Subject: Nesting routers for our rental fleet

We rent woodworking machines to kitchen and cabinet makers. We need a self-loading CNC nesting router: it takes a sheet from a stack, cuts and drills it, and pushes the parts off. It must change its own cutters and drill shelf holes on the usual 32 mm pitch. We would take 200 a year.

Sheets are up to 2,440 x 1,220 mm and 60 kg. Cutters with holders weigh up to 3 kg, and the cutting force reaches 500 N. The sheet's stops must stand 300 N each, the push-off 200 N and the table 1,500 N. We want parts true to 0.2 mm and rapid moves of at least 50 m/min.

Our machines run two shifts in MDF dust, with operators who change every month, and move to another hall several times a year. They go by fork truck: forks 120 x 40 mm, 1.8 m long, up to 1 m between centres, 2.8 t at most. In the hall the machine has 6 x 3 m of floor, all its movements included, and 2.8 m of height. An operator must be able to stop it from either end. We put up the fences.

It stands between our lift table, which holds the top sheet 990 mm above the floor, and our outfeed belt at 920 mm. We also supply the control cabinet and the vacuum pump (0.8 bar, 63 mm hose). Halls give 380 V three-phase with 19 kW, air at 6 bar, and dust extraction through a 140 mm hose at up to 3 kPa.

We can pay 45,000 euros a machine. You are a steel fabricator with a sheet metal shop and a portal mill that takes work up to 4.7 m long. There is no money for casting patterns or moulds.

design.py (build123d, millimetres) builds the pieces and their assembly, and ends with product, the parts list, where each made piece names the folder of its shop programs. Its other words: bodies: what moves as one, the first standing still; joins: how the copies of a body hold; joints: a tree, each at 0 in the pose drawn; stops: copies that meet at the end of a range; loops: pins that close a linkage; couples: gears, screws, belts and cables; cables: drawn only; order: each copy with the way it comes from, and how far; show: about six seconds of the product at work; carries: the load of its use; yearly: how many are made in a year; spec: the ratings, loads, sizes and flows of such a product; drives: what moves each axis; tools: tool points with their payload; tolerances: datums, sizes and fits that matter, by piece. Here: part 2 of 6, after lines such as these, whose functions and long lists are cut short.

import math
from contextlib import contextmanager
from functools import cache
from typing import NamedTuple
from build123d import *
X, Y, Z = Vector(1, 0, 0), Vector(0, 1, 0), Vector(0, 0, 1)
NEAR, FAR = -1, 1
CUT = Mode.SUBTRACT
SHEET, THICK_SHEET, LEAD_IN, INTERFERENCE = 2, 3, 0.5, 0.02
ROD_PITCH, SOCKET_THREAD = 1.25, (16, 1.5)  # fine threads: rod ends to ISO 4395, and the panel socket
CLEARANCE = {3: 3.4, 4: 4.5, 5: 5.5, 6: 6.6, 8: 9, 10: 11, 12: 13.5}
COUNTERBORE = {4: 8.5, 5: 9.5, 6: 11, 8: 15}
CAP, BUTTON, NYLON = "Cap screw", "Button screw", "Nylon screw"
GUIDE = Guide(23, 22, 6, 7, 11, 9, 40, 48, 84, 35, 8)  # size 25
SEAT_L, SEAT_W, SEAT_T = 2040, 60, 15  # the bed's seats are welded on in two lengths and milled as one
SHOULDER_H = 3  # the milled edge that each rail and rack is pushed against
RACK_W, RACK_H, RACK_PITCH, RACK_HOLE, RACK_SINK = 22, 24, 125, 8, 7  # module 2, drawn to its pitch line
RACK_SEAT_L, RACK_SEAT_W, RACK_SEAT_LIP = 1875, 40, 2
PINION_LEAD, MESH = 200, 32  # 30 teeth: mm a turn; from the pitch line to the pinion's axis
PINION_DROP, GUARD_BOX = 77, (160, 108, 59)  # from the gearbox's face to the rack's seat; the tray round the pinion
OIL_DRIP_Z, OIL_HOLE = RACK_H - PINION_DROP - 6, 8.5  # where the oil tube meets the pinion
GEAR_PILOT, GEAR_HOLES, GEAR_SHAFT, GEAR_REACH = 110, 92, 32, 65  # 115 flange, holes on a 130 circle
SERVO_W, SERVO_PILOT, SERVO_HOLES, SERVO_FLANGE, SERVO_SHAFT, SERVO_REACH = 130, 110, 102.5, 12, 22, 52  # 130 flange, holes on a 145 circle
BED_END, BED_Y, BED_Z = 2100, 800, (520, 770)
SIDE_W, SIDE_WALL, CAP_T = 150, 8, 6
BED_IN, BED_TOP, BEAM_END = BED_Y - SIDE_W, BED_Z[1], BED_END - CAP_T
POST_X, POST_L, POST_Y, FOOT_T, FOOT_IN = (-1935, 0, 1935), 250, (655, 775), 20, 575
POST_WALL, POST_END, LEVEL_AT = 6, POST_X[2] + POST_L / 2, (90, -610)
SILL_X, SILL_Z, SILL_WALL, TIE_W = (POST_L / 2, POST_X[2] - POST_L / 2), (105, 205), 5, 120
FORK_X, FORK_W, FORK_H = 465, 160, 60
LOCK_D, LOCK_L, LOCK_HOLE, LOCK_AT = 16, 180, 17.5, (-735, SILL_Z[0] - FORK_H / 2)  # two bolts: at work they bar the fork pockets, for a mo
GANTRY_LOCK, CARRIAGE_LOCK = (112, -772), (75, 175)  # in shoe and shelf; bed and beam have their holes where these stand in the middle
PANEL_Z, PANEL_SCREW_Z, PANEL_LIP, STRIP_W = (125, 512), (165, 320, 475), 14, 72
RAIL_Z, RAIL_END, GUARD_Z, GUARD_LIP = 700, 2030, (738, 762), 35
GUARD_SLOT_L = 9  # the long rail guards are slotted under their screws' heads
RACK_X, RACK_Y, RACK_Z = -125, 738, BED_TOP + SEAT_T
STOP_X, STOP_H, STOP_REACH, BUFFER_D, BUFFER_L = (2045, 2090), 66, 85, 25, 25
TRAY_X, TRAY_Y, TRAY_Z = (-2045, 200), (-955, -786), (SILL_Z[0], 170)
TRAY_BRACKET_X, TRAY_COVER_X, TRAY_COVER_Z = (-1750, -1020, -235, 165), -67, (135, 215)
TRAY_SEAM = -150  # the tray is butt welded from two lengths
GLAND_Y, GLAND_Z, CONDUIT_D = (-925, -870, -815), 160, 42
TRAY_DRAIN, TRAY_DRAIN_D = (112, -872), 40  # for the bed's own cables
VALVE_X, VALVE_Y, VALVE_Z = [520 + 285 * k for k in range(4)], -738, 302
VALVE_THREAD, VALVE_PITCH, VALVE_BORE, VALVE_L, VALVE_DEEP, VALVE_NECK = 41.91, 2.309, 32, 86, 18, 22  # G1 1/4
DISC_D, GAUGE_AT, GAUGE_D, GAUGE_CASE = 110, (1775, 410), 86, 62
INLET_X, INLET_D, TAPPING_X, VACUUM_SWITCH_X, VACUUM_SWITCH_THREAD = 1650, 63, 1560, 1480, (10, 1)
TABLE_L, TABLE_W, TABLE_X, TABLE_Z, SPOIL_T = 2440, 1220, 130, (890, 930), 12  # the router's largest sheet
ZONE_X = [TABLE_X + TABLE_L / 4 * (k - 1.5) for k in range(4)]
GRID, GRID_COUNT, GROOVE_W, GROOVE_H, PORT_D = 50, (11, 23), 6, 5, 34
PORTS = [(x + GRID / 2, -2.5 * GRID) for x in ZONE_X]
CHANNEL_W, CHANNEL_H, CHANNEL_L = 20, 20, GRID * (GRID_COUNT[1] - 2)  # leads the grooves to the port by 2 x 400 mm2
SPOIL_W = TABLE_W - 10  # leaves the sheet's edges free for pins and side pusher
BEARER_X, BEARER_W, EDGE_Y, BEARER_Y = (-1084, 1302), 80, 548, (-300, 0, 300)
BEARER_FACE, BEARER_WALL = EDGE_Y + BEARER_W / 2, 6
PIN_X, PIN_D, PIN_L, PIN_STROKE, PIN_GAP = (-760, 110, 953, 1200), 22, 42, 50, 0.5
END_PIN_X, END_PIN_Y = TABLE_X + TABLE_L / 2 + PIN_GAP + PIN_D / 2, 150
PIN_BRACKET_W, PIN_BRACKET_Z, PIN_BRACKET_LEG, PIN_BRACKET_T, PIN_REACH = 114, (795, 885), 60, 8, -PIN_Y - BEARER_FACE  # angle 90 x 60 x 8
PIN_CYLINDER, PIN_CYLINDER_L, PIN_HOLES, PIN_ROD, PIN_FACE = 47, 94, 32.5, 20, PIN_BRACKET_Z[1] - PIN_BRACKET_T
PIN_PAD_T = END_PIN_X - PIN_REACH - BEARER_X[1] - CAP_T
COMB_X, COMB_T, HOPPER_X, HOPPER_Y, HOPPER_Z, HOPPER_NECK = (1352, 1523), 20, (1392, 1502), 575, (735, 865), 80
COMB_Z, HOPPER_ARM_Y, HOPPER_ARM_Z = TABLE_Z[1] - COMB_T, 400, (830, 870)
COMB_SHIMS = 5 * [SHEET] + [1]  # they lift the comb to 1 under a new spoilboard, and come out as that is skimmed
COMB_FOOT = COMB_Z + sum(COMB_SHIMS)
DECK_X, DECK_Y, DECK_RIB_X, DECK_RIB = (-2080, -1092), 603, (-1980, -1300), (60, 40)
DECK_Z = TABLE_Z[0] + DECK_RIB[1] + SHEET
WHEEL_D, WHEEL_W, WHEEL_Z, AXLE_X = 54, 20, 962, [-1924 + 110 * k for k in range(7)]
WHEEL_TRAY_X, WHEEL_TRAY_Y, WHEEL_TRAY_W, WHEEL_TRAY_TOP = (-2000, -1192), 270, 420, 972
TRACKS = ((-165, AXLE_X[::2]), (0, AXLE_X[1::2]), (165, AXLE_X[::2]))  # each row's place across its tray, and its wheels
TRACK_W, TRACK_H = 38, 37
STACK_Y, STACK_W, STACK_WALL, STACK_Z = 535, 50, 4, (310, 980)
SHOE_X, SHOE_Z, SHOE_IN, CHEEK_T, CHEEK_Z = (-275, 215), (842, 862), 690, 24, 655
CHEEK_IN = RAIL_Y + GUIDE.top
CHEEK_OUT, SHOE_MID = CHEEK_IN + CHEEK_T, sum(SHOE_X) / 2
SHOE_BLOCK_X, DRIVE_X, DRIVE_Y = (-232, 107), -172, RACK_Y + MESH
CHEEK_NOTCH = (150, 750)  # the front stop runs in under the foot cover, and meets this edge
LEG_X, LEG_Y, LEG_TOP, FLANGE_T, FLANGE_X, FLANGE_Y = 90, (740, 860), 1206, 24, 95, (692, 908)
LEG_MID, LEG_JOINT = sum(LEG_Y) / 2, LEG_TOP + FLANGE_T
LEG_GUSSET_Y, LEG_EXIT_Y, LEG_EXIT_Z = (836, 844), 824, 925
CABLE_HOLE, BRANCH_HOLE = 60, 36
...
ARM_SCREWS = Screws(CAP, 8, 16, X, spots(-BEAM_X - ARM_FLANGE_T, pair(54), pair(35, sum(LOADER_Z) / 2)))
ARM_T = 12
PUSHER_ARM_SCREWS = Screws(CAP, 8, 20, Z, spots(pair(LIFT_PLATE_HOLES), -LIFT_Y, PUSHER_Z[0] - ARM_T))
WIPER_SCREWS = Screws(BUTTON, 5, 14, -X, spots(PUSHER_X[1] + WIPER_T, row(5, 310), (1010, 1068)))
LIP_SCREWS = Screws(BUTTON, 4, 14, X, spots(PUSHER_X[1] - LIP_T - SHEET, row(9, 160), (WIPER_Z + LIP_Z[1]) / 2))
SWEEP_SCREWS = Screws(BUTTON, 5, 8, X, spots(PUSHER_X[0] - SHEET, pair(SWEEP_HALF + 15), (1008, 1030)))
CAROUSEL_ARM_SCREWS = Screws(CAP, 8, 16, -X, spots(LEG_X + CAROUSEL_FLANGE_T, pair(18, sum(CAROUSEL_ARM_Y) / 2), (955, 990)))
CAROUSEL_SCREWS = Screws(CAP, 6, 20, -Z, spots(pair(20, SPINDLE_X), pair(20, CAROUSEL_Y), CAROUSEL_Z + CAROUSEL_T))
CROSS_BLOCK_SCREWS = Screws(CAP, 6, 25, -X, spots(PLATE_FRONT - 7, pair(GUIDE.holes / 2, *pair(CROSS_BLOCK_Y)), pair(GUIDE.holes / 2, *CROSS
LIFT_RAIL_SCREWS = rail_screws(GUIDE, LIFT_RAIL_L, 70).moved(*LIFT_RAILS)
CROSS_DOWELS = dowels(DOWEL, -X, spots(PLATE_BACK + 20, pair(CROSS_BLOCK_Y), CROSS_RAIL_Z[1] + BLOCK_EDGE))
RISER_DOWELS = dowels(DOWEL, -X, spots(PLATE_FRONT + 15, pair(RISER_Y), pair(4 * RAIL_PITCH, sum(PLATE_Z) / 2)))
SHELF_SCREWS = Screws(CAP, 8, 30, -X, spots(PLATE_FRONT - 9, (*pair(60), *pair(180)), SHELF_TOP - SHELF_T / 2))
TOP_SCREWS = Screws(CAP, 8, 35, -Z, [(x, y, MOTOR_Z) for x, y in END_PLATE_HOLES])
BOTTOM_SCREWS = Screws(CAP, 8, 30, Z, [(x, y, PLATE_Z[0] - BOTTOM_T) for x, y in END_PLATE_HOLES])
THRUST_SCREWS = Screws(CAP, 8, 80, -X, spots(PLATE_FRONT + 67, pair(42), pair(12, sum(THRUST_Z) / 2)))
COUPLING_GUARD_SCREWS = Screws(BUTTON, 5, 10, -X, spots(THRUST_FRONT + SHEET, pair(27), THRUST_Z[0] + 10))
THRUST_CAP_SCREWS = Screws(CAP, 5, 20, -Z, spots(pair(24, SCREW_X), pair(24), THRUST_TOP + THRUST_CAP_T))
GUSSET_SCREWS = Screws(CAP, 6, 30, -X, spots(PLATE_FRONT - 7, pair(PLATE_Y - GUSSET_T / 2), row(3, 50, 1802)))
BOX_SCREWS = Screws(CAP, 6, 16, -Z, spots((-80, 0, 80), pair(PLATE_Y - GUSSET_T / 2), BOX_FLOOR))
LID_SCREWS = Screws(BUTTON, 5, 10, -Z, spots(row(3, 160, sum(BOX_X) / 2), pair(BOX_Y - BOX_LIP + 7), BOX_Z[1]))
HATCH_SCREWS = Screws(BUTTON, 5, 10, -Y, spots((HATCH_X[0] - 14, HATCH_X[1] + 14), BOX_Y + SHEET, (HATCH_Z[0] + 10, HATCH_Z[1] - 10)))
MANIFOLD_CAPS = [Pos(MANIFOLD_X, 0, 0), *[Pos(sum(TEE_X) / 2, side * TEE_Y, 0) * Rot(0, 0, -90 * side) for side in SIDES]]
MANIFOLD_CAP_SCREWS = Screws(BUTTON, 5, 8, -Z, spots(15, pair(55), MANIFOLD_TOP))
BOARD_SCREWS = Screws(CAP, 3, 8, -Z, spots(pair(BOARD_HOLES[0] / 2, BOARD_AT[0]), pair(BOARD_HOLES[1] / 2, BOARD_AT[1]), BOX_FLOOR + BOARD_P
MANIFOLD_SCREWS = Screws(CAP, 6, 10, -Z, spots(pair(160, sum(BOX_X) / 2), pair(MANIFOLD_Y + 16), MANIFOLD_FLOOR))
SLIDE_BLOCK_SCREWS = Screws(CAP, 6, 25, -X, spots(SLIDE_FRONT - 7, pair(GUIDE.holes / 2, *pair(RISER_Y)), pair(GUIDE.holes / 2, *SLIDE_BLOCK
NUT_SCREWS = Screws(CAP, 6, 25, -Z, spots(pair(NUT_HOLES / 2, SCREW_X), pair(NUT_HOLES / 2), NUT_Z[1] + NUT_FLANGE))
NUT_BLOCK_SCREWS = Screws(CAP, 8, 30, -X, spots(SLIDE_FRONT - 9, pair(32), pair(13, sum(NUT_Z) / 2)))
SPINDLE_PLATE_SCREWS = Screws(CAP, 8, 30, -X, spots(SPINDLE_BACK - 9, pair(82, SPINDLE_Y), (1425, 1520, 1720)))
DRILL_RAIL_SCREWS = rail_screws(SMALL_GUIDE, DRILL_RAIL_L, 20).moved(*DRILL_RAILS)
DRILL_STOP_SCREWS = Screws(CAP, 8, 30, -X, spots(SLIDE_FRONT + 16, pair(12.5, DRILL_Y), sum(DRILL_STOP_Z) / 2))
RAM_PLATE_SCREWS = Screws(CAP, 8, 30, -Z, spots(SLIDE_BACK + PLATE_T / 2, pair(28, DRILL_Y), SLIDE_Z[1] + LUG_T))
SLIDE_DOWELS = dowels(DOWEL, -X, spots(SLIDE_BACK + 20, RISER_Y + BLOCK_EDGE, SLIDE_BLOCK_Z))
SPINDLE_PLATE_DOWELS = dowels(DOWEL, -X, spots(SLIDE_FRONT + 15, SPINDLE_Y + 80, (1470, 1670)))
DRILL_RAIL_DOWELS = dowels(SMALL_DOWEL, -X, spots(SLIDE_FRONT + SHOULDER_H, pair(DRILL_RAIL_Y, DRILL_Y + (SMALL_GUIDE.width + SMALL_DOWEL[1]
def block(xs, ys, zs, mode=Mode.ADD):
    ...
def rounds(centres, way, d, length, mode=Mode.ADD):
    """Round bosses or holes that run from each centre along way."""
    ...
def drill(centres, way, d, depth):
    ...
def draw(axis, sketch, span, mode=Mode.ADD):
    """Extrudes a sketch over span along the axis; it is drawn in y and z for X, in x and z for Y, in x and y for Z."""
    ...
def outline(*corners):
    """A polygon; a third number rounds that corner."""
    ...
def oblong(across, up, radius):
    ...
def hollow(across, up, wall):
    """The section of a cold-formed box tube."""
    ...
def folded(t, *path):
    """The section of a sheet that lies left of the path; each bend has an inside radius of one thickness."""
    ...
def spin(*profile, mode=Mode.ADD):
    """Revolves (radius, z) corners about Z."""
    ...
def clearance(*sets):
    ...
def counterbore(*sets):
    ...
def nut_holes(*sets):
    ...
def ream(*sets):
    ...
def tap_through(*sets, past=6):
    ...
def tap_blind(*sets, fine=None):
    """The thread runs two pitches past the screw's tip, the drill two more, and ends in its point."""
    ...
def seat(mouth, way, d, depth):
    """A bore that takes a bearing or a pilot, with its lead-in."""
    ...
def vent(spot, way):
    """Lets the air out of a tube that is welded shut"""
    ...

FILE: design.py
def make_vacuum_inlet():  # for a 63 hose from the pump
    with BuildPart() as stub:
        spin((INLET_D / 2 - THICK_SHEET, 0), (INLET_D / 2, 0), (INLET_D / 2, 70), (INLET_D / 2 - THICK_SHEET, 70))
    return stub.part


def make_tie():
    with BuildPart() as tie:
        draw(Y, hollow(pair(TIE_W / 2), SILL_Z, SILL_WALL), pair(POST_Y[0]))
        vent((0, 0, SILL_Z[0]), Z)
    return tie.part


def make_fork_pocket():
    with BuildPart() as pocket:
        draw(Y, hollow(pair(FORK_W / 2), (SILL_Z[0] - FORK_H, SILL_Z[0]), 5), pair(POST_Y[1] - 10))
        drill([(-FORK_W / 2, *LOCK_AT)], X, LOCK_HOLE, FORK_W)
    return pocket.part


def make_panel_batten():
    """Backs the upper edge of a side panel"""
    with BuildPart() as batten:
        block((SILL_X[0] + 10, SILL_X[1] - 10), (-POST_Y[1], -POST_Y[1] + 6), (BED_Z[0] - 30, BED_Z[0]))
    return batten.part


def rail_seat(length):
    """Face and shoulder are milled after welding; the size 25 rail lies on z = 0, and the shoulder is on its -y side."""
    with BuildPart() as seat:
        block(pair(length / 2), pair(SEAT_W / 2), (-SEAT_T, 0))
        block(pair(length / 2), (-SEAT_W / 2, -GUIDE.width / 2), (0, SHOULDER_H))
        tap_through(rail_screws(GUIDE, length, 25))
    return seat.part


def make_rail_seat():
    return rail_seat(SEAT_L)


def make_beam_rail_seat():
    return rail_seat(CROSS_RAIL_L + 20)


def make_rack_seat():
    with BuildPart() as seat:
        block(pair(RACK_SEAT_L / 2), (-RACK_SEAT_LIP, RACK_SEAT_W - RACK_SEAT_LIP), (-SEAT_T, 0))
        block(pair(RACK_SEAT_L / 2), (RACK_W, RACK_SEAT_W - RACK_SEAT_LIP), (0, SHOULDER_H))
        tap_through(rack_screws(RACK_SEAT_L))
    return seat.part


def make_tray_bracket():
    with BuildPart() as bracket:
        block(pair(30), (TRAY_Y[0], -POST_Y[0] - 30), (SILL_Z[0] - 10, SILL_Z[0]))
        tap_through(TRAY_SCREWS.moved(Pos(-TRAY_BRACKET_X[0], 0, 0)))
    return bracket.part


def edge_bearer(side):
    with BuildPart() as bearer:
        draw(X, hollow(pair(BEARER_W / 2, side * EDGE_Y), (BED_TOP, TABLE_Z[0]), BEARER_WALL), (DECK_X[0] + 10, BEARER_X[1]))
        tap_through(TABLE_SCREWS)
        tap_through(PIN_BRACKET_SCREWS.moved(*SIDE_PINS).on(side), SPARE_PIN_HOLES.on(side))  # the stops can go on either side
    return bearer.part


def make_near_edge_bearer():
    return edge_bearer(NEAR)


def make_far_edge_bearer():
    return edge_bearer(FAR)


def make_table_bearer():
    with BuildPart() as bearer:
        draw(X, hollow(pair(BEARER_W / 2), (BED_TOP, TABLE_Z[0]), BEARER_WALL), BEARER_X)
        tap_through(TABLE_SCREWS)
    return bearer.part


def make_table_end_plate():
    with BuildPart() as plate:
        draw(X, oblong(pair(BEARER_FACE), (BED_TOP, TABLE_Z[0]), 1.5 * BEARER_WALL), (BEARER_X[1], BEARER_X[1] + CAP_T))
        clearance(END_BRACKET_SCREWS.moved(*END_PINS))
    return plate.part


def make_deck_rib():
    with BuildPart() as rib:
        draw(Y, hollow(pair(DECK_RIB[0] / 2, DECK_RIB_X[0]), (TABLE_Z[0], DECK_Z - SHEET), 5), pair(BEARER_FACE - 10))
        tap_through(TRACK_SCREWS.moved(*[Pos(0, y, 0) for y in TRACK_Y]), WHEEL_TRAY_SCREWS.moved(*[Pos(0, y, 0) for y in pair(WHEEL_TRAY_Y)]), past=2)
    return rib.part


def make_hopper_arm():
    """Runs through both cheeks of the hopper"""
    with BuildPart() as arm:
        draw(X, hollow(pair(20), HOPPER_ARM_Z, 3), (BEARER_X[1] + CAP_T, HOPPER_X[1] + 4))
    return arm.part


HOPPER = [(-HOPPER_Y, COMB_Z), (-HOPPER_Y, HOPPER_Z[1]), (-HOPPER_NECK, HOPPER_Z[0]), (HOPPER_NECK, HOPPER_Z[0]), (HOPPER_Y, HOPPER_Z[1]), (HOPPER_Y, COMB_Z)]
HOPPER_PORT = 100


def make_hopper_cheek():
    with BuildPart() as cheek:
        draw(X, outline(*HOPPER), (0, SHEET))
        for y in pair(HOPPER_ARM_Y):
            draw(X, oblong(pair(20.1, y), pair(20.1, sum(HOPPER_ARM_Z) / 2), 4.5), (0, SHEET), CUT)
    return cheek.part


def make_hopper_belly():
    rim = [(y, COMB_Z - SHEET) for y in (-HOPPER_Y - 30, -HOPPER_Y, HOPPER_Y, HOPPER_Y + 30)]
    with BuildPart() as belly:
        draw(X, folded(SHEET, *rim[:2], *HOPPER[1:-1], *rim[2:]), (HOPPER_X[0] + SHEET, HOPPER_X[1] - SHEET))
        drill([(sum(HOPPER_X) / 2, 0, HOPPER_Z[0])], Z, HOPPER_PORT - 2 * SHEET, SHEET)
        nut_holes(COMB_SCREWS)
    return belly.part


def spigot(d):
    with BuildPart() as tube:
        spin((d / 2 - SHEET, 0), (d / 2, 0), (d / 2, SPIGOT_L), (d / 2 - SHEET, SPIGOT_L))
    return tube.part


def make_hopper_spigot():  # for a 100 hose
    return spigot(HOPPER_PORT)


# ---------------------------------------------------------------- Bed covers and fittings

def make_side_panel():
    """Drawn at the near left; two more close the far side."""
    with BuildPart() as panel:
        block((12 - POST_END, -1), (-PANEL_OUT, -POST_Y[1]), PANEL_Z)
        clearance(PANEL_SCREWS, STRIP_SCREWS)
    return panel.part


def make_valve_panel():
    """A lip stiffens its lower edge, from the chain tray on."""
    face, low = -POST_Y[1], PANEL_Z[0]
    with BuildPart() as panel:
        draw(X, folded(SHEET, (face - PANEL_LIP, low), (face, low), (face, PANEL_Z[1])), (1, POST_END - 12))
        block((0, TRAY_X[1] + 12), (face - PANEL_LIP, face), (low, low + 10), CUT)
        drill(spots(VALVE_X, -PANEL_OUT, VALVE_Z), Y, VALVE_NECK + 4, SHEET)
        drill([GAUGE.position], Y, GAUGE_CASE + 1, SHEET)
        clearance(PANEL_SCREWS, STRIP_SCREWS)
        nut_holes(GAUGE_SCREWS.moved(GAUGE))
    return panel.part


def make_joint_strip():
    with BuildPart() as strip:
        draw(Y, oblong(pair(STRIP_W / 2), (PANEL_Z[0] + 10, PANEL_Z[1]), 3), (-PANEL_OUT - SHEET, -PANEL_OUT))
        clearance(STRIP_SCREWS)
    return strip.part


def make_end_panel():
    """Flanges turned in between the posts stiffen it"""
    edge, lip, flange, low, top = POST_Y[1] - 12, POST_END + PANEL_LIP, POST_END - 28, PANEL_Z[0] - 4, PANEL_Z[1] + 4
    with BuildPart() as panel:
        draw(Z, folded(SHEET, (lip, edge), (POST_END, edge), (POST_END, -edge), (lip, -edge)), PANEL_Z)
        draw(Y, folded(SHEET, (flange, top), (POST_END, top), (POST_END, low), (flange, low)), pair(POST_Y[0] - 10))
        clearance(END_PANEL_SCREWS)
    return panel.part


def make_valve_disc():
    with BuildPart() as disc:
        Cylinder(DISC_D / 2, SHEET, align=(Align.CENTER, Align.CENTER, Align.MIN))
        Hole(VALVE_NECK / 2 + 2)
    return disc.part


def make_rail_guard():
    with BuildPart() as guard:
        draw(X, folded(SHEET, (-BED_Y - GUARD_LIP, GUARD_Z[0]), (-BED_Y, GUARD_Z[0]), (-BED_Y, GUARD_Z[1])), pair(RAIL_END))
        with BuildSketch(Plane.XZ.offset(BED_Y)):
            with Locations([(x, z) for x, _, z in RAIL_GUARD_SCREWS.spots]):
                SlotOverall(GUARD_SLOT_L, CLEARANCE[RAIL_GUARD_SCREWS.d])
        extrude(amount=SHEET, mode=CUT)
    return guard.part


def make_rack_guard():
    """Two lengths cover each rack."""
    roof, back = RACK_Z + RACK_H + 3, -RACK_Y + RACK_SEAT_W + 4
    with BuildPart() as guard:
        draw(X, folded(SHEET, (-RACK_Y - 4, roof), (back, roof), (back, BED_TOP), (back + 28, BED_TOP)), (RACK_X - RACK_SEAT_L, RACK_X))
        clearance(RACK_GUARD_SCREWS)
    return guard.part


BED_BUFFER = at((STOP_X[0], -CHEEK_IN - CHEEK_T / 2, RAIL_Z), -X)  # in line with the cheek, clear of the blocks
BUFFER_STUD = Screws(CAP, 6, 12, -Z, [(0, 0, 0)])


def make_rail_stop():
    with BuildPart() as stop:
        block(STOP_X, (-BED_Y - STOP_REACH, -BED_Y), pair(STOP_H / 2, RAIL_Z))
        counterbore(STOP_SCREWS)
        tap_blind(BUFFER_STUD.moved(BED_BUFFER))
    return stop.part


def tray(span):
    with BuildPart() as channel:
        draw(X, folded(SHEET, (TRAY_Y[0], TRAY_Z[1]), (TRAY_Y[0], TRAY_Z[0]), (TRAY_Y[1], TRAY_Z[0]), (TRAY_Y[1], TRAY_Z[1])), span)
        drill([(*TRAY_DRAIN, TRAY_Z[0])], Z, TRAY_DRAIN_D, SHEET)
        clearance(TRAY_SCREWS)
        drill(spots(row(4, 36, TRAY_X[0] + 70), TRAY_Y[0], 133), Y, CLEARANCE[6], SHEET)
        nut_holes(TRAY_COVER_SCREWS, link_screws(BED_CHAIN).moved(BED_CHAIN_FOOT), BUTTON_BOX_SCREWS.moved(DUMP_VALVE))
    return channel.part


def make_chain_tray():
    return tray((TRAY_X[0], TRAY_SEAM))


def make_terminal_tray():
    return tray((TRAY_SEAM, TRAY_X[1]))


def make_gland_plate():
    with BuildPart() as plate:
        draw(X, oblong(TRAY_Y, (TRAY_Z[0], TRAY_COVER_Z[1] - SHEET), 4), (TRAY_X[1], TRAY_X[1] + THICK_SHEET))
        drill(spots(TRAY_X[1], GLAND_Y, GLAND_Z), X, 40.5, THICK_SHEET)  # M40 conduit glands
    return plate.part


def make_tray_cover():
    (low, top), front, back = TRAY_COVER_Z, TRAY_Y[0] - SHEET, TRAY_Y[1] + SHEET
    with BuildPart() as cover:
        draw(X, folded(SHEET, (back, TRAY_Z[1] - 10), (back, top), (front, top), (front, low)), (TRAY_COVER_X, TRAY_X[1]))
        clearance(TRAY_COVER_SCREWS)
    return cover.part


def make_stack_post():
    """The stack on the lift table is pushed against two of these."""
    with BuildPart() as post:
        draw(Z, hollow((-BEAM_END - STACK_W, -BEAM_END), pair(STACK_W / 2), STACK_WALL), STACK_Z)
        clearance(STACK_SCREWS)
        drill(STACK_SCREWS.spots, -X, COUNTERBORE[8], STACK_W)
    return post.part


# ---------------------------------------------------------------- Table, stops and roller deck

def zone_size(grown):
    return [GRID * count + grown for count in GRID_COUNT]


def make_grid_table():
    """Four vacuum zones of grooves; the outer groove of each takes the gasket"""
    islands = [Wire.make_rect(GRID - GROOVE_W, GRID - GROOVE_W).moved(place) for place in GridLocations(GRID, GRID, *GRID_COUNT).local_locations]
    grooves = Face(oblong(*(pair(size / 2) for size in zone_size(GROOVE_W)), GROOVE_W / 2).wire(), islands)
    with BuildPart() as table:
        block(pair(TABLE_L / 2, TABLE_X), pair(TABLE_W / 2), TABLE_Z)
        counterbore(TABLE_SCREWS)
        drill([(x, y, TABLE_Z[0]) for x, y in PORTS], Z, PORT_D, TABLE_Z[1] - TABLE_Z[0])
        tap_blind(PORT_SCREWS.moved(*[Pos(x, y, TABLE_Z[0]) for x, y in PORTS]), SPOIL_SCREWS)
        with BuildSketch(Plane.XY.offset(TABLE_Z[1])):
            with Locations([(x, 0) for x, _ in PORTS]):
                SlotCenterToCenter(CHANNEL_L, CHANNEL_W, rotation=90)
        extrude(amount=-CHANNEL_H, mode=CUT)
        extrude([Pos(x, 0, TABLE_Z[1]) * grooves for x in ZONE_X], GROOVE_H, dir=-Z, mode=CUT)
    return table.part


def make_spoilboard():
    """Its screws keep it down on the table when the vacuum is off."""
    with BuildPart() as board:
        block(pair(TABLE_L / 2, TABLE_X), pair(SPOIL_W / 2), (TABLE_Z[1], TABLE_Z[1] + SPOIL_T))
        counterbore(SPOIL_SCREWS)
    return board.part


def comb_shim(t):
    """A frame round the hopper's mouth, under the comb plate"""
    middle = sum(HOPPER_X) / 2
    with BuildPart() as shim:
        draw(Z, oblong(pair(65, middle), pair(HOPPER_Y + 30), 5), (0, t))
        draw(Z, oblong(pair(49, middle), pair(HOPPER_Y - 2), 5), (0, t), CUT)
        clearance(COMB_SCREWS.moved(Pos(0, 0, -COMB_Z)))
    return shim.part


def make_comb_shim():
    return comb_shim(SHEET)


def make_thin_comb_shim():
    return comb_shim(COMB_SHIMS[-1])


def make_comb_plate():
    """Cut parts slide over it, and the dust falls through its slots."""
    with BuildPart() as comb:
        draw(Z, oblong(COMB_X, pair(TABLE_W / 2), 5), (COMB_FOOT, COMB_FOOT + COMB_T))
        with BuildSketch(Plane.XY.offset(COMB_FOOT)):
            with Locations([(sum(HOPPER_X) / 2, y) for y in row(23, 46)]):
                SlotOverall(110, 16, rotation=30)
            with Locations([(COMB_X[0], y) for y in pair(END_PIN_Y)]):
                SlotCenterToCenter(2 * (END_PIN_X - COMB_X[0]), PIN_D + 2)
        extrude(amount=COMB_T, mode=CUT)
        counterbore(COMB_SCREWS)
    return comb.part


def make_pin_bracket():
    """Drawn upside down, with its heel on the axis."""
    high, wall, over = PIN_BRACKET_Z[1] - PIN_BRACKET_Z[0], PIN_BRACKET_T, PIN_BRACKET.inverse()
    with BuildPart() as bracket:
        draw(X, outline((0, 0), (PIN_BRACKET_LEG, 0), (PIN_BRACKET_LEG, wall), (wall, wall), (wall, high), (0, high)), pair(PIN_BRACKET_W / 2))
        drill([(0, PIN_REACH, 0)], Z, PIN_ROD + 1, wall)
        clearance(PIN_BRACKET_SCREWS.moved(over), PIN_CYLINDER_SCREWS.moved(over))
    return bracket.part


def make_pin_pad():
    """Packs an end pin's bracket out to the table's end"""
    with BuildPart() as pad:
        block(pair(PIN_BRACKET_W / 2), (PIN_REACH, PIN_REACH + PIN_PAD_T), PIN_BRACKET_Z)
        clearance(END_BRACKET_SCREWS)
    return pad.part


def make_stop_pin():
    """Screws into the cylinder's rod by its M8 stud."""
    r, length = PIN_D / 2, PIN_L
    with BuildPart() as pin:
        spin((0, -12), (3, -12), (4, -11), (4, -2.5), (3, -2.5), (3, 0), (r, 0), (r, length - 1.5), (r - 1.5, length), (0, length))
    return pin.part


def make_deck_cover():
    edge, low = DECK_Y, BED_TOP + 4
    with BuildPart() as deck:
        draw(X, folded(SHEET, (edge, low), (edge, DECK_Z), (-edge, DECK_Z), (-edge, low)), (DECK_X[0] + 6, DECK_X[1]))
        draw(Y, folded(SHEET, (DECK_X[0] + 6, DECK_Z), (DECK_X[0], DECK_Z), (DECK_X[0], low)), pair(edge - 6))
        clearance(TRACK_SCREWS.moved(*[Pos(0, y, 0) for y in TRACK_Y]), WHEEL_TRAY_SCREWS.moved(*[Pos(0, y, 0) for y in pair(WHEEL_TRAY_Y)]))
        nut_holes(CASTOR_SCREWS.moved(*CASTORS))
    return deck.part


def make_wheel_track():
    """A channel that carries one row of wheels under the tray"""
    half, top = TRACK_W / 2, DECK_Z + TRACK_H
    with BuildPart() as track:
        draw(X, folded(SHEET, (-half, top), (-half, DECK_Z), (half, DECK_Z), (half, top)), (WHEEL_TRAY_X[0] + 6, WHEEL_TRAY_X[1] - 12))
        drill(spots(AXLE_X, -half, WHEEL_Z), Y, CLEARANCE[6], TRACK_W)
        clearance(TRACK_SCREWS)
    return track.part


def make_wheel():
    """Runs on a sleeve of 8, which the axle's nut clamps between the track's walls."""
    r, half, hub = WHEEL_D / 2, WHEEL_W / 2, TRACK_W / 2 - SHEET - 0.5
    with BuildPart() as wheel:
        spin((4.1, -hub), (7, -hub), (7, -half), (r, -half, 4), (r, half, 4), (7, half), (7, hub), (4.1, hub))
    return wheel.part


def make_wheel_tray():
    half, (left, right) = WHEEL_TRAY_W / 2, WHEEL_TRAY_X
    with BuildPart() as tray:
        draw(X, folded(SHEET, (half, DECK_Z), (half, WHEEL_TRAY_TOP), (-half, WHEEL_TRAY_TOP), (-half, DECK_Z)), (left + 6, right - 6))
        draw(Y, folded(SHEET, (right, DECK_Z), (right, WHEEL_TRAY_TOP), (left, WHEEL_TRAY_TOP), (left, DECK_Z)), pair(half - 6))
        with BuildSketch(Plane.XY.offset(WHEEL_TRAY_TOP)):
            with Locations([(x, across) for across, xs in TRACKS for x in xs]):
                RectangleRounded(WHEEL_D + 4, WHEEL_W + 4, 3)
        extrude(amount=-SHEET, mode=CUT)
        clearance(WHEEL_TRAY_SCREWS)
    return tray.part


# ---------------------------------------------------------------- Gantry: feet, legs and beam

SENSOR_THREAD = 12  # M12 x 1
FOOT_DRIVE = Pos(DRIVE_X, -DRIVE_Y, SHOE_Z[1])
CHEEK_WINDOW, FOOT_HOLE = (752, 824), (48, -812)  # the way of the cables into the leg


def make_shoe():
    """Drawn for the near side; turned over, it serves the far side."""
    with BuildPart() as shoe:
        draw(Z, oblong(SHOE_X, (-CHEEK_OUT, -SHOE_IN), 4), SHOE_Z)
        drill([FOOT_DRIVE.position], -Z, GEAR_PILOT + 1, SHELF_T)  # the play sets the pinion's mesh
        tap_through(GEAR_SCREWS.moved(FOOT_DRIVE), PINION_GUARD_SCREWS.moved(FOOT_DRIVE), past=SHELF_T)
        drill([(*FOOT_HOLE, SHOE_Z[0])], Z, CABLE_HOLE, SHELF_T)
        drill([(*GANTRY_LOCK, SHOE_Z[0])], Z, LOCK_HOLE, SHELF_T)
        drill([(*BED_SENSOR, SHOE_Z[0]), (*BED_LIMIT, SHOE_Z[0])], Z, SENSOR_THREAD, SHELF_T)
    return shoe.part


def make_cheek():
    """Ground flat after welding, to take the rail's blocks."""
    (back, front), (edge, brow) = SHOE_X, CHEEK_NOTCH
    with BuildPart() as cheek:
        draw(Y, outline((back, CHEEK_Z, 8), (edge, CHEEK_Z, 8), (edge, brow, 12), (front, brow, 8), (front, SHOE_Z[0]), (back, SHOE_Z[0])), (-CHEEK_OUT, -CHEEK_IN))
        draw(Y, oblong(pair(36, FOOT_HOLE[0]), CHEEK_WINDOW, 20), (-CHEEK_OUT, -CHEEK_IN), CUT)
        clearance(SHOE_BLOCK_SCREWS)
        ream(CHEEK_DOWELS)
        tap_through(COVER_SCREWS, DISTRIBUTOR_SCREWS.moved(FOOT_OIL[NEAR]), past=CHEEK_T)
        tap_blind(link_screws(BED_CHAIN, 25).moved(BED_CHAIN_HEAD))
    return cheek.part


def make_pinion_guard():
    """Drawn under a gearbox whose rack lies toward +y, where its walls are low; the pinion lifts out through its roof"""
    (length, width, deep), top, low = GUARD_BOX, -SHELF_T - SHEET, -SHELF_T - 25
    x, front, back, bottom = length / 2 - SHEET, width / 2 - 2 * SHEET, -width / 2, -SHELF_T - SHEET - deep
    with BuildPart() as guard:
        draw(Y, folded(SHEET, (-x, bottom), (-x, top), (x, top), (x, bottom)), (back + 4, front - 4))
        draw(X, folded(SHEET, (back, bottom), (back, top), (front, top), (front, low)), pair(x - 4))
        block(pair(length), (MESH - 8, front), (bottom, low), CUT)
        drill([(0, 0, top)], Z, 76, SHEET)
        drill([(-length / 2, 0, OIL_DRIP_Z)], X, OIL_HOLE, length)
        clearance(PINION_GUARD_SCREWS)
    return guard.part


def leg(side):
    with BuildPart() as tube:
        draw(Z, hollow(pair(LEG_X), [side * y for y in LEG_Y], SIDE_WALL), (SHOE_Z[1], LEG_TOP))
        drill([(-LEG_X, side * LEG_EXIT_Y, LEG_EXIT_Z)], X, BRANCH_HOLE, SIDE_WALL)
        tap_through(LIFT_SCREWS.moved(PUSHER_LIFT[side]), SPARE_HOLES.on(side), HOLDER_SCREWS if side == NEAR else CAROUSEL_ARM_SCREWS)
        if side == NEAR:
            drill([(0, -LEG_Y[1], SETTER_SOCKET_Z)], Y, SOCKET_THREAD[0], SIDE_WALL)  # M16 x 1.5, for the setter's socket
    return tube.part


def make_near_leg():
    return leg(NEAR)


def make_far_leg():
    return leg(FAR)


def make_leg_gusset():
    foot = SHOE_Z[1]
    with BuildPart() as gusset:
        with BuildSketch(Plane.XZ):
            with BuildLine():
                Polyline((122, 1095), (LEG_X, 1140), (LEG_X, foot), (SHOE_X[1], foot))
                RadiusArc((SHOE_X[1], foot), (122, 1095), 380)
            make_face()
        extrude(amount=(LEG_GUSSET_Y[1] - LEG_GUSSET_Y[0]) / 2, both=True)
    return gusset.part


def flange(low):
    """Leg top and beam pad are ground after welding. The play of their screws takes up the gantry's width and lets it be squared."""
    with BuildPart() as plate:
        draw(Z, oblong(pair(FLANGE_X), [-y for y in FLANGE_Y], 4), (low, low + FLANGE_T))
        drill([(0, -LEG_MID, low)], Z, CABLE_HOLE, FLANGE_T)
        drill(spots(pair(LIFT_GUIDE_X), -LIFT_Y, low), Z, LIFT_GUIDE_HOLE, FLANGE_T)
        if low == LEG_TOP:
            clearance(LEG_SCREWS)
            tap_blind(SETTING_SCREWS)
        else:
            tap_through(LEG_SCREWS)
    return plate.part


def make_leg_top():
    return flange(LEG_TOP)


def make_beam_pad():
    return flange(LEG_JOINT)


def make_setting_bar():
    """On the near leg only: the beam's pad is pushed against it, which sets the beam across."""
    with BuildPart() as bar:
        block(pair(FLANGE_X), (-FLANGE_Y[1] - SETTING_T, -FLANGE_Y[1]), (LEG_TOP, LEG_TOP + 45))
        clearance(SETTING_SCREWS)
    return bar.part


def make_beam():
    with BuildPart() as beam:
        draw(Y, hollow(pair(BEAM_X), BEAM_Z, SIDE_WALL), pair(BEAM_Y - CAP_T, BEAM_MID))
        drill(spots(0, pair(LEG_MID), BEAM_Z[0]), Z, CABLE_HOLE, SIDE_WALL)
        drill([place.position for place in HAND_HOLES], X, HAND_HOLE, SIDE_WALL)
        drill([(*CARRIAGE_LOCK, BEAM_TOP)], -Z, LOCK_HOLE, SIDE_WALL)
        tap_through(BEAM_STOP_SCREWS.moved(*BEAM_STOPS.values()), CROSS_DOG, CROSS_LIMIT_DOGS, CROSS_TRAY_SCREWS)
        tap_through(HAND_COVER_SCREWS.moved(*HAND_HOLES), BUTTON_BOX_SCREWS.moved(GANTRY_STOP))
        tap_through(ARM_SCREWS.moved(*[Pos(0, y, 0) for y in (0, *pair(LOADER_Y))]))
        tap_through(WALL_UNIT_SCREWS.moved(OILER, AIR_UNIT), ISLAND_SCREWS.moved(GANTRY_VALVES, GANTRY_INPUTS), EARTH_SCREW.moved(BEAM_EARTH))
    return beam.part


def make_hand_cover():
    """Closes a hand hole at which the cables turn inside the beam"""
    with BuildPart() as cover:
        draw(Z, oblong(pair(HAND_COVER / 2), pair(HAND_COVER / 2), 8), (0, THICK_SHEET))
        drill([(0, 0, 0)], Z, CABLE_HOLE, THICK_SHEET)
        clearance(HAND_COVER_SCREWS)
    return cover.part


def make_beam_cap():
    with BuildPart() as cap:
        draw(Y, oblong(pair(BEAM_X), BEAM_Z, 1.5 * SIDE_WALL), pair(CAP_T / 2))
    return cap.part

def make_diaphragm():
    """Stiffens the beam over each leg; its corners are cropped to clear the tube's"""
    half, low, top, crop = BEAM_X - SIDE_WALL, BEAM_Z[0] + SIDE_WALL, BEAM_TOP - SIDE_WALL, 15
    right = [(half - crop, low), (half, low + crop), (half, top - crop), (half - crop, top)]
    with BuildPart() as plate:
        draw(Y, outline(*right, *[(-x, z) for x, z in right[::-1]]), pair(SIDE_WALL / 2))
    return plate.part


BEAM_BUFFER = at((sum(BEAM_STOP_X) / 2, -BEAM_STOP_Y[0], BEAM_BUFFER_Z), Y)


def make_beam_stop():
    with BuildPart() as stop:
        block(BEAM_STOP_X, [-y for y in BEAM_STOP_Y], (BEAM_TOP, BEAM_STOP_TOP))
        counterbore(BEAM_STOP_SCREWS)
        tap_blind(BUFFER_STUD.moved(BEAM_BUFFER))
    return stop.part


def make_cross_tray():
    path = (-BEAM_X, 1500), (-BEAM_X, CROSS_TRAY_Z + SHEET), (CROSS_TRAY_OUT, CROSS_TRAY_Z + SHEET), (CROSS_TRAY_OUT, CROSS_TRAY_Z + 32)
    with BuildPart() as tray:
        draw(Y, folded(SHEET, *path), CROSS_TRAY_Y)
        clearance(CROSS_TRAY_SCREWS)
        nut_holes(link_screws(BEAM_CHAIN).moved(BEAM_CHAIN_FOOT))
    return tray.part


COVER = [(-CHEEK_OUT, SHOE_Z[0]), (-CHEEK_OUT, COVER_Z[3]), (-COVER_OUT, COVER_Z[2]), (-COVER_OUT, COVER_Z[1]), (-COVER_OUT + 35, COVER_Z[0])]


def make_foot_cover():
    with BuildPart() as cover:
        draw(X, folded(SHEET, *COVER[::-1]), SHOE_X)
        clearance(COVER_SCREWS)
    return cover.part


def make_foot_cover_end():
    """Closes the cover above the chain, and clears the rail's stop; the holes let the air through."""
    (_, shoulder), (outer, edge), inner = COVER[1], COVER[2], -BED_Y - STOP_REACH - 10
    with BuildPart() as end:
        draw(X, outline((outer, COVER_Z[1]), (inner, COVER_Z[1]), (inner, shoulder - 7), (outer + 4, edge - 4), (outer, edge - 8)), pair(SHEET / 2))
        with BuildSketch(Plane.YZ):
            with Locations(((inner + outer) / 2, 738)), GridLocations(24, 24, 3, 5):
                Rectangle(12, 12, rotation=45)
        extrude(amount=SHEET, both=True, mode=CUT)
    return end.part


def make_setter_holder():
    """The setter's cord is hung in its keyhole; the setter sticks to the leg below it."""
    r, shoulder = HOLDER_D / 2, HOLDER_Z + 62
    with BuildPart() as holder:
        with BuildSketch(Plane.XZ.offset(LEG_Y[1])):
            right = [(r, HOLDER_Z), (r, shoulder, 5), (46, shoulder, 5), (46, HOLDER_TOP, 5)]
            add(outline(*right, *[(-x, *rest) for x, *rest in right[::-1]]))
            with Locations((0, HOLDER_Z)):
                Circle(r)
                Circle(29, mode=CUT)
                Rectangle(8, r, align=(Align.CENTER, Align.MAX), mode=CUT)
            with Locations((0, SETTER_SOCKET_Z)):
                Circle(14, mode=CUT)
        extrude(amount=THICK_SHEET)
        clearance(HOLDER_SCREWS)
    return holder.part


# ---------------------------------------------------------------- Loader, sweeping duct, pusher and carousel

ARM_ROOT = -BEAM_X - ARM_FLANGE_T


def make_arm_flange():
    with BuildPart() as plate:
        draw(X, oblong(pair(66), (LOADER_Z[0] - 5, LOADER_Z[1] + 5), 6), (ARM_ROOT, -BEAM_X))
        clearance(ARM_SCREWS)
    return plate.part


def make_loader_arm():
    half, (low, top), (tip, heel) = LOADER_W / 2, LOADER_Z, LOADER_TIP
    with BuildPart() as arm:
        draw(X, folded(THICK_SHEET, (-half, top), (-half, low), (half, low), (half, top)), (tip, ARM_ROOT))
        draw(Y, outline((tip, low + 15), (heel, top), (tip, top)), pair(half), CUT)
        drill([(LOADER_X, 0, low)], Z, LOADER_RAM.nose + 0.5, THICK_SHEET)
    return arm.part


def make_cup_stem():
    """M12 x 1.25 inside, for the cylinder's rod, and M12 outside, for the cup."""
    length = STEM_Z[1] - STEM_Z[0]
    with BuildPart() as stem:
        spin((0, -14), (5, -14), (6, -13), (6, -3), (4.7, -3), (4.7, 0), (13, 0), (14, 1), (14, length - 1), (13, length), (0, length))
        tap_blind(Screws(CAP, LOADER_RAM.thread, 20, -Z, [(0, 0, length)]), fine=ROD_PITCH)
    return stem.part


DUCT_HALF, DUCT_FLOOR = DUCT_W / 2, DUCT_Z[0] + SHEET
DUCT = [(DUCT_Y, DUCT_FLOOR), (DUCT_Y, DUCT_Z[1]), (85, DUCT_Z[2]), (-85, DUCT_Z[2]), (-DUCT_Y, DUCT_Z[1]), (-DUCT_Y, DUCT_FLOOR)]


def make_duct_band():
    with BuildPart() as band:
        draw(X, folded(SHEET, *DUCT), pair(DUCT_HALF - SHEET))
        drill([(0, 0, DUCT_Z[2])], -Z, BIG_SPIGOT - 2 * SHEET, SHEET)
    return band.part


def make_duct_cheek():
    with BuildPart() as cheek:
        draw(X, outline(*DUCT), pair(SHEET / 2))
    return cheek.part


def make_duct_floor():
    with BuildPart() as floor:
        block(pair(DUCT_HALF), pair(DUCT_Y), (DUCT_Z[0], DUCT_FLOOR))
        drill(spots(0, pair(DUCT_PORT_Y), DUCT_Z[0]), Z, SMALL_SPIGOT - 2 * SHEET, SHEET)
    return floor.part


def make_duct_bracket():
    with BuildPart() as tube:
        draw(X, hollow(pair(LOADER_W / 2), pair(LOADER_W / 2, sum(LOADER_Z) / 2), 3), (DUCT_X + DUCT_HALF, ARM_ROOT))
        vent((ARM_ROOT - 60, 0, (sum(LOADER_Z) - LOADER_W) / 2), Z)
    return tube.part


def make_big_spigot():
    return spigot(BIG_SPIGOT)


def make_small_spigot():
    return spigot(SMALL_SPIGOT)


def make_pusher_tube():
    with BuildPart() as tube:
        draw(Y, hollow(PUSHER_X, PUSHER_Z, 5), pair(PUSHER_Y - SHEET))
        tap_through(WIPER_SCREWS, SWEEP_SCREWS.moved(*[Pos(0, y, 0) for y in pair(SWEEP_Y)]))
    return tube.part


def make_pusher_cap():
    with BuildPart() as cap:
        draw(Y, oblong(PUSHER_X, PUSHER_Z, 7.5), pair(SHEET / 2))
    return cap.part


def make_pusher_arm():
    with BuildPart() as arm:
        block((-LIFT_W / 2, PUSHER_X[1] - 8), pair(20, -LIFT_Y), (PUSHER_Z[0] - ARM_T, PUSHER_Z[0]))
        clearance(PUSHER_ARM_SCREWS)
    return arm.part


def make_wiper():
    with BuildPart() as wiper:
        draw(X, oblong(pair(WIPER_Y), (WIPER_Z, PUSHER_Z[1] - 4), 5), (PUSHER_X[1], PUSHER_X[1] + WIPER_T))
        with BuildSketch(Plane.YZ.offset(PUSHER_X[1])):
            with Locations([(y, z + WIPER_SET / 2) for _, y, z in WIPER_SCREWS.spots]):
                SlotCenterToCenter(WIPER_SET, WIPER_SCREWS.d + 1, rotation=90)
        extrude(amount=WIPER_T, mode=CUT)
        tap_through(LIP_SCREWS)
    return wiper.part


def make_wiper_lip():
    with BuildPart() as lip:
        block((PUSHER_X[1] - LIP_T, PUSHER_X[1]), pair(WIPER_Y - 5), LIP_Z)
        clearance(LIP_SCREWS)
    return lip.part


def make_lip_strip():
    """Clamps the lip to the wiper, and backs it"""
    with BuildPart() as strip:
        draw(X, oblong(pair(WIPER_Y - 5), (WIPER_Z, LIP_Z[1]), 2), (PUSHER_X[1] - LIP_T - SHEET, PUSHER_X[1] - LIP_T))
        clearance(LIP_SCREWS)
    return strip.part


SWEEP = [(SWEEP_HALF, SWEEP_Z[0]), (SWEEP_HALF, SWEEP_Z[1]), (75, SWEEP_Z[2]), (-75, SWEEP_Z[2]), (-SWEEP_HALF, SWEEP_Z[1]), (-SWEEP_HALF, SWEEP_Z[0])]


def make_sweep_back():
    ear = [(SWEEP_HALF + 26, SWEEP_Z[0], 4), (SWEEP_HALF + 26, SWEEP_Z[1], 4)]
    with BuildPart() as back:
        draw(X, outline(*ear, *SWEEP[1:-1], *[(-y, z, r) for y, z, r in ear[::-1]]), (PUSHER_X[0] - SHEET, PUSHER_X[0]))
        clearance(SWEEP_SCREWS)
    return back.part


def make_sweep_band():
    with BuildPart() as band:
        draw(X, folded(SHEET, *SWEEP), (SWEEP_X + SHEET, PUSHER_X[0] - SHEET))
    return band.part


def make_sweep_front():
    with BuildPart() as front:
        draw(X, outline(*SWEEP), (SWEEP_X, SWEEP_X + SHEET))
        drill([(SWEEP_X, 0, SWEEP_PORT_Z)], X, SMALL_SPIGOT - 2 * SHEET, SHEET)
    return front.part


def make_carousel_flange():
    with BuildPart() as plate:
        block((LEG_X, LEG_X + CAROUSEL_FLANGE_T), CAROUSEL_ARM_Y, (CAROUSEL_ARM_Z[0], 1005))
        clearance(CAROUSEL_ARM_SCREWS)
    return plate.part


def make_carousel_arm():
    with BuildPart() as arm:
        draw(X, hollow(CAROUSEL_ARM_Y, CAROUSEL_ARM_Z, 4), (LEG_X + CAROUSEL_FLANGE_T, SPINDLE_X + 66))
    return arm.part


def make_carousel_plate():
    with BuildPart() as plate:
        draw(Z, oblong(pair(66, SPINDLE_X), (CAROUSEL_ARM_Y[0], CAROUSEL_Y + 66), 10), (CAROUSEL_ARM_Z[1], INDEXER.position.Z))
        drill([INDEXER.position], -Z, INDEXER_D + 2, CAROUSEL_PLATE_T)
        tap_through(INDEXER_SCREWS.moved(INDEXER))
    return plate.part


def make_side_pusher_bracket():
    face, (_, front, _) = SIDE_PUSHER_X - LIFT_T / 2, SIDE_PUSHER.position
    with BuildPart() as plate:
        block((face - SIDE_BRACKET_T, face), (front, front + LIFT_L - 4), (CAROUSEL_ARM_Z[1], CAROUSEL_ARM_Z[1] + 100))
        tap_through(LIFT_SCREWS.moved(SIDE_PUSHER))
        drill([(face, y, z) for _, y, z in CAROUSEL_ARM_SCREWS.spots], -X, 14, SIDE_BRACKET_T)  # the key reaches the arm's screws through these
    return plate.part


def make_carousel_disc():
    with BuildPart() as disc:
        rounds([(SPINDLE_X, CAROUSEL_Y, CAROUSEL_Z)], Z, CAROUSEL_D, CAROUSEL_T)
        seat((SPINDLE_X, CAROUSEL_Y, CAROUSEL_Z), Z, INDEXER_PILOT, CAROUSEL_T)
        clearance(CAROUSEL_SCREWS)
        tap_through(FORK_SCREWS.moved(*FORKS))
    return disc.part


# ---------------------------------------------------------------- Carriage

def make_carriage_plate():
    with BuildPart() as plate:
        block((PLATE_BACK, PLATE_FRONT), pair(PLATE_Y), PLATE_Z)
        counterbore(CROSS_BLOCK_SCREWS, SHELF_SCREWS, GUSSET_SCREWS)
        ream(CROSS_DOWELS, RISER_DOWELS)
        tap_blind(LIFT_RAIL_SCREWS, THRUST_SCREWS, TOP_SCREWS, BOTTOM_SCREWS, DISTRIBUTOR_SCREWS.moved(CARRIAGE_OIL))
    return plate.part


def make_riser():
    """Lifts an upright rail, to make room for the ball nut; the rail lies against its shoulder"""
    with BuildPart() as riser:
        block((PLATE_FRONT, SCREW_X), pair(RISER_W / 2, RISER_Y), PLATE_Z)
        block((SCREW_X, SCREW_X + SHOULDER_H), (RISER_Y + GUIDE.width / 2, RISER_Y + RISER_W / 2), PLATE_Z)
        clearance(LIFT_RAIL_SCREWS)
        ream(RISER_DOWELS)
        tap_blind(TOP_SCREWS, BOTTOM_SCREWS)
    return riser.part


def make_shelf():
    with BuildPart() as shelf:
        draw(Z, outline((PLATE_BACK, -PLATE_Y), (PLATE_BACK, PLATE_Y), (SHELF_BACK, PLATE_Y, 10), (SHELF_BACK, -PLATE_Y, 10)), (SHELF_TOP - SHELF_T, SHELF_TOP))
        drill([CROSS_DRIVE.position], -Z, GEAR_PILOT + 1, SHELF_T)  # the play sets the pinion's mesh
        drill([(*CROSS_SENSOR, SHELF_TOP), (*CROSS_LIMIT, SHELF_TOP)], -Z, SENSOR_THREAD, SHELF_T)
        drill([(*CARRIAGE_LOCK, SHELF_TOP)], -Z, LOCK_HOLE, SHELF_T)
        tap_through(GEAR_SCREWS.moved(CROSS_DRIVE), PINION_GUARD_SCREWS.moved(CROSS_DRIVE), past=SHELF_T)
        tap_blind(SHELF_SCREWS)
    return shelf.part


def make_top_plate():
    """Its nose is narrow, so that the drill bank's cylinder passes."""
    shoulder, nose, nose_y = SLIDE_BACK - 10, SLIDE_FRONT + 2, 95
    far = [(PLATE_BACK, END_PLATE_Y), (shoulder, END_PLATE_Y, 6), (shoulder, nose_y, 10), (nose, nose_y, 6)]
    with BuildPart() as plate:
        draw(Z, outline(*[(x, -y, *r) for x, y, *r in far], *far[::-1]), (PLATE_Z[1], MOTOR_Z))
        seat(HEAD_DRIVE.position, -Z, SERVO_PILOT, TOP_T)
        drill([(*HEAD_SENSOR, MOTOR_Z)], -Z, SENSOR_THREAD, TOP_T)
        clearance(TOP_SCREWS)
        tap_through(SERVO_SCREWS.moved(HEAD_DRIVE), past=TOP_T)
    return plate.part


def make_bottom_plate():
    """Carries the 6004 that steadies the ball screw, and stops the blocks. The bearing floats in its seat, so that screw and plates can grow with warmth."""
    with BuildPart() as plate:
        draw(Z, oblong((PLATE_BACK, SLIDE_BACK - 7), pair(END_PLATE_Y), 5), (PLATE_Z[0] - BOTTOM_T, PLATE_Z[0]))
        seat((SCREW_X, 0, PLATE_Z[0]), -Z, STEADY_SEAT, STEADY_H)
        drill([(SCREW_X, 0, PLATE_Z[0])], -Z, STEADY_D - 6, BOTTOM_T)
        clearance(BOTTOM_SCREWS)
    return plate.part


def make_thrust_block():
    """Seats two 7204 back to back; they stand 0.1 proud, so that the cap clamps them"""
    low, top = THRUST_Z
    with BuildPart() as housing:
        block((PLATE_FRONT, THRUST_FRONT), pair(THRUST_Y), THRUST_Z)
        seat((SCREW_X, 0, top), -Z, THRUST_D - INTERFERENCE, top - SCREW_TOP)
        drill([(SCREW_X, 0, low)], Z, THRUST_D - 7, top - low)
        counterbore(THRUST_SCREWS)
        tap_blind(THRUST_CAP_SCREWS, COUPLING_GUARD_SCREWS)
    return housing.part


def make_thrust_cap():
    with BuildPart() as cap:
        draw(Z, oblong(pair(31, SCREW_X), pair(31), 6), (THRUST_TOP, THRUST_TOP + THRUST_CAP_T))
        drill([(SCREW_X, 0, THRUST_TOP)], Z, THRUST_D - 7, THRUST_CAP_T)
        clearance(THRUST_CAP_SCREWS)
    return cap.part


def make_coupling_guard():
    back, half = PLATE_FRONT + 2, THRUST_Y + 3
    with BuildPart() as guard:
        draw(Z, folded(SHEET, (back, half), (THRUST_FRONT, half), (THRUST_FRONT, -half), (back, -half)), (THRUST_Z[0], PLATE_Z[1] - 2))
        clearance(COUPLING_GUARD_SCREWS)
    return guard.part


def gusset(side):
    back, y = GUSSET_BACK[side], side * (PLATE_Y - GUSSET_T / 2)
    corners = (PLATE_BACK, GUSSET_FOOT), (PLATE_BACK, BOX_Z[0]), (back, BOX_Z[0]), (back, 1985, 10), (-50, 1916, 30), (91, 1801, 30), (101, GUSSET_FOOT, 10)
    with BuildPart() as plate:
        draw(Y, outline(*corners), pair(GUSSET_T / 2, y))
        tap_blind(GUSSET_SCREWS, BOX_SCREWS)
        if side == NEAR:
            drill([(GUSSET_CONDUIT[0], -PLATE_Y, GUSSET_CONDUIT[1])], Y, BRANCH_HOLE, GUSSET_T)
    return plate.part


def make_near_gusset():
    return gusset(NEAR)


def make_far_gusset():
    return gusset(FAR)


def make_head_box():
    """Floor and side walls; the lid rests on the lips, which are notched for the driver."""
    lip, top, inset = BOX_Y - BOX_LIP, BOX_Z[1] - THICK_SHEET, THICK_SHEET + LID_PLAY
    with BuildPart() as box:
        draw(X, folded(THICK_SHEET, (-lip, top), (-BOX_Y, top), (-BOX_Y, BOX_Z[0]), (BOX_Y, BOX_Z[0]), (BOX_Y, top), (lip, top)), (BOX_X[0] + inset, BOX_X[1] - inset))
        for x in BOX_X:  # room for the lid's bends
            block(pair(2 * THICK_SHEET + 1, x), pair(BOX_Y), (top - 8, top), CUT)
        drill([(x, y, top) for x, y, _ in BOX_SCREWS.spots], -Z, 14, THICK_SHEET)
        drill([(*BOX_INLET, BOX_Z[0])], Z, CABLE_HOLE, THICK_SHEET)
        drill([(BOX_CONDUIT[0], -BOX_Y, BOX_CONDUIT[1])], Y, BRANCH_HOLE, THICK_SHEET)
        drill(spots(pair(AIR_ELBOW_X, REGULATOR_AT[0]), *REGULATOR_AT[1:]), Y, AIR_ELBOW_D + 1, THICK_SHEET)
        drill([(x, y, BOX_Z[0]) for x, y, _ in BOARD_SCREWS.spots], Z, 3, THICK_SHEET)  # M3, for the board's posts
        draw(Y, oblong(HATCH_X, HATCH_Z, 10), (BOX_Y - THICK_SHEET, BOX_Y), CUT)
        clearance(BOX_SCREWS)
        nut_holes(LID_SCREWS, HATCH_SCREWS, REGULATOR_SCREWS.moved(REGULATOR), ISLAND_SCREWS.moved(Pos(BOX_VALVES_AT)), TERMINAL_SCREWS.moved(Pos(BOX_TERMINALS_AT)))
        nut_holes(link_screws(BEAM_CHAIN).moved(BEAM_CHAIN_HEAD))
    return box.part


def make_box_lid():
    (back, front), (low, top) = BOX_X, BOX_Z
    with BuildPart() as lid:
        draw(Y, folded(THICK_SHEET, (front, low), (front, top), (back, top), (back, low)), pair(BOX_Y))
        drill([(front, y, z) for y, z in BOX_OUTLETS.values()], -X, BRANCH_HOLE, THICK_SHEET)
        drill([(x, y, top) for x, y in LID_AIR_HOLES], -Z, BRANCH_HOLE, THICK_SHEET)
        clearance(LID_SCREWS)
        nut_holes(MANIFOLD_SCREWS)
    return lid.part


def make_hatch():
    """Comes off to reach board, fuse, valves and terminals with the manifold in place"""
    with BuildPart() as hatch:
        draw(Y, oblong((HATCH_X[0] - HATCH_LAP, HATCH_X[1] + HATCH_LAP), (HATCH_Z[0] - HATCH_LAP / 2, HATCH_Z[1] + HATCH_LAP / 2), 6), (BOX_Y, BOX_Y + SHEET))
        clearance(HATCH_SCREWS)
    return hatch.part


def make_board():
    """The 24 V distribution board"""
    with BuildPart() as board:
        block(pair(BOARD_L / 2), pair(BOARD_W / 2), (0, BOARD_T))
        drill(spots(pair(BOARD_HOLES[0] / 2), pair(BOARD_HOLES[1] / 2), 0), Z, 3.2, BOARD_T)
    return board.part


# ---------------------------------------------------------------- Dust manifold

def make_manifold_floor():
    with BuildPart() as floor:
        with BuildSketch(Plane.XY.offset(BOX_Z[1])):
            add(outline((MANIFOLD_X, -MANIFOLD_Y), (TEE_X[0], -MANIFOLD_Y), (TEE_X[0], -TEE_Y), (TEE_X[1], -TEE_Y),
                        (TEE_X[1], TEE_Y), (TEE_X[0], TEE_Y), (TEE_X[0], MANIFOLD_Y), (MANIFOLD_X, MANIFOLD_Y)))
            with Locations([spot[:2] for spot in MANIFOLD_SCREWS.spots]):
                RectangleRounded(40, 40, 3)
            with Locations(GATES):
                Circle(BIG_SPIGOT / 2 - SHEET, mode=CUT)
        extrude(amount=SHEET)
        clearance(MANIFOLD_SCREWS)
    return floor.part


def manifold_section(centre):
    left, right = pair(MANIFOLD_Y, centre)
    return folded(SHEET, (right, MANIFOLD_FLOOR), (right, MANIFOLD_TOP), (left, MANIFOLD_TOP), (left, MANIFOLD_FLOOR))


def make_manifold_duct():
    with BuildPart() as duct:
        draw(X, manifold_section(0), (MANIFOLD_X, TEE_X[0]))
        draw(Z, oblong(pair(OUTLET_FOOT - 10, OUTLET_X), pair(OUTLET_Y - 6), 10), (MANIFOLD_TOP - SHEET, MANIFOLD_TOP), CUT)
        drill([(*GATES[0], MANIFOLD_TOP)], -Z, GATE_RAM.nose + 0.5, SHEET)
        clearance(MANIFOLD_CAP_SCREWS.moved(MANIFOLD_CAPS[0]))
    return duct.part


def make_manifold_tee():
    with BuildPart() as tee:
        draw(Y, manifold_section(sum(TEE_X) / 2), pair(TEE_Y))
        block((TEE_X[0], TEE_X[0] + SHEET), pair(MANIFOLD_Y - SHEET), (MANIFOLD_FLOOR, MANIFOLD_TOP - 14), CUT)
        drill([(*gate, MANIFOLD_TOP) for gate in GATES[1:]], -Z, GATE_RAM.nose + 0.5, SHEET)
        clearance(MANIFOLD_CAP_SCREWS.moved(*MANIFOLD_CAPS[1:]))
    return tee.part


def make_manifold_cap():
    """Comes off to reach the gate"""
    top = MANIFOLD_TOP - SHEET
    with BuildPart() as cap:
        draw(Y, folded(SHEET, (26, top), (0, top), (0, MANIFOLD_FLOOR + 0.5)), pair(MANIFOLD_Y - 2 * SHEET))
        nut_holes(MANIFOLD_CAP_SCREWS)
    return cap.part


OUTLET = [(OUTLET_FOOT, MANIFOLD_TOP), (OUTLET_NECK, OUTLET_TOP), (-OUTLET_NECK, OUTLET_TOP), (-OUTLET_FOOT, MANIFOLD_TOP)]


def make_outlet_band():
    with BuildPart() as band:
        draw(Y, folded(SHEET, *[(x, z + (1.2 if z == MANIFOLD_TOP else 0)) for x, z in OUTLET]), pair(OUTLET_Y - SHEET))
        drill([(0, 0, OUTLET_TOP)], -Z, BIG_SPIGOT - 2 * SHEET, SHEET)
    return band.part


def make_outlet_cheek():
    with BuildPart() as cheek:
        draw(Y, outline(*OUTLET), pair(SHEET / 2))
    return cheek.part


def make_gate():
    """Its cylinder sets it down on the port; M10 x 1.25 for the rod"""
    with BuildPart() as disc:
        rounds([(0, 0, 0)], Z, BIG_SPIGOT + 8, GATE_T)
        drill([(0, 0, 0)], Z, GATE_RAM.thread, GATE_T)
    return disc.part


# ---------------------------------------------------------------- Head

def make_slide_plate():
    with BuildPart() as plate:
        block((SLIDE_BACK, SLIDE_FRONT), pair(PLATE_Y), SLIDE_Z)
        counterbore(SLIDE_BLOCK_SCREWS, NUT_BLOCK_SCREWS)
        ream(SLIDE_DOWELS, SPINDLE_PLATE_DOWELS, DRILL_RAIL_DOWELS)
        tap_blind(SPINDLE_PLATE_SCREWS, DRILL_RAIL_SCREWS, DRILL_STOP_SCREWS, RAM_PLATE_SCREWS, DISTRIBUTOR_SCREWS.moved(HEAD_OIL))
    return plate.part


def make_nut_block():
    with BuildPart() as housing:
        block((SCREW_X - 35, SLIDE_BACK), pair(45), NUT_Z)
        seat((SCREW_X, 0, NUT_Z[1]), -Z, NUT_D, NUT_Z[1] - NUT_Z[0])
        tap_blind(NUT_SCREWS, NUT_BLOCK_SCREWS)
    return housing.part
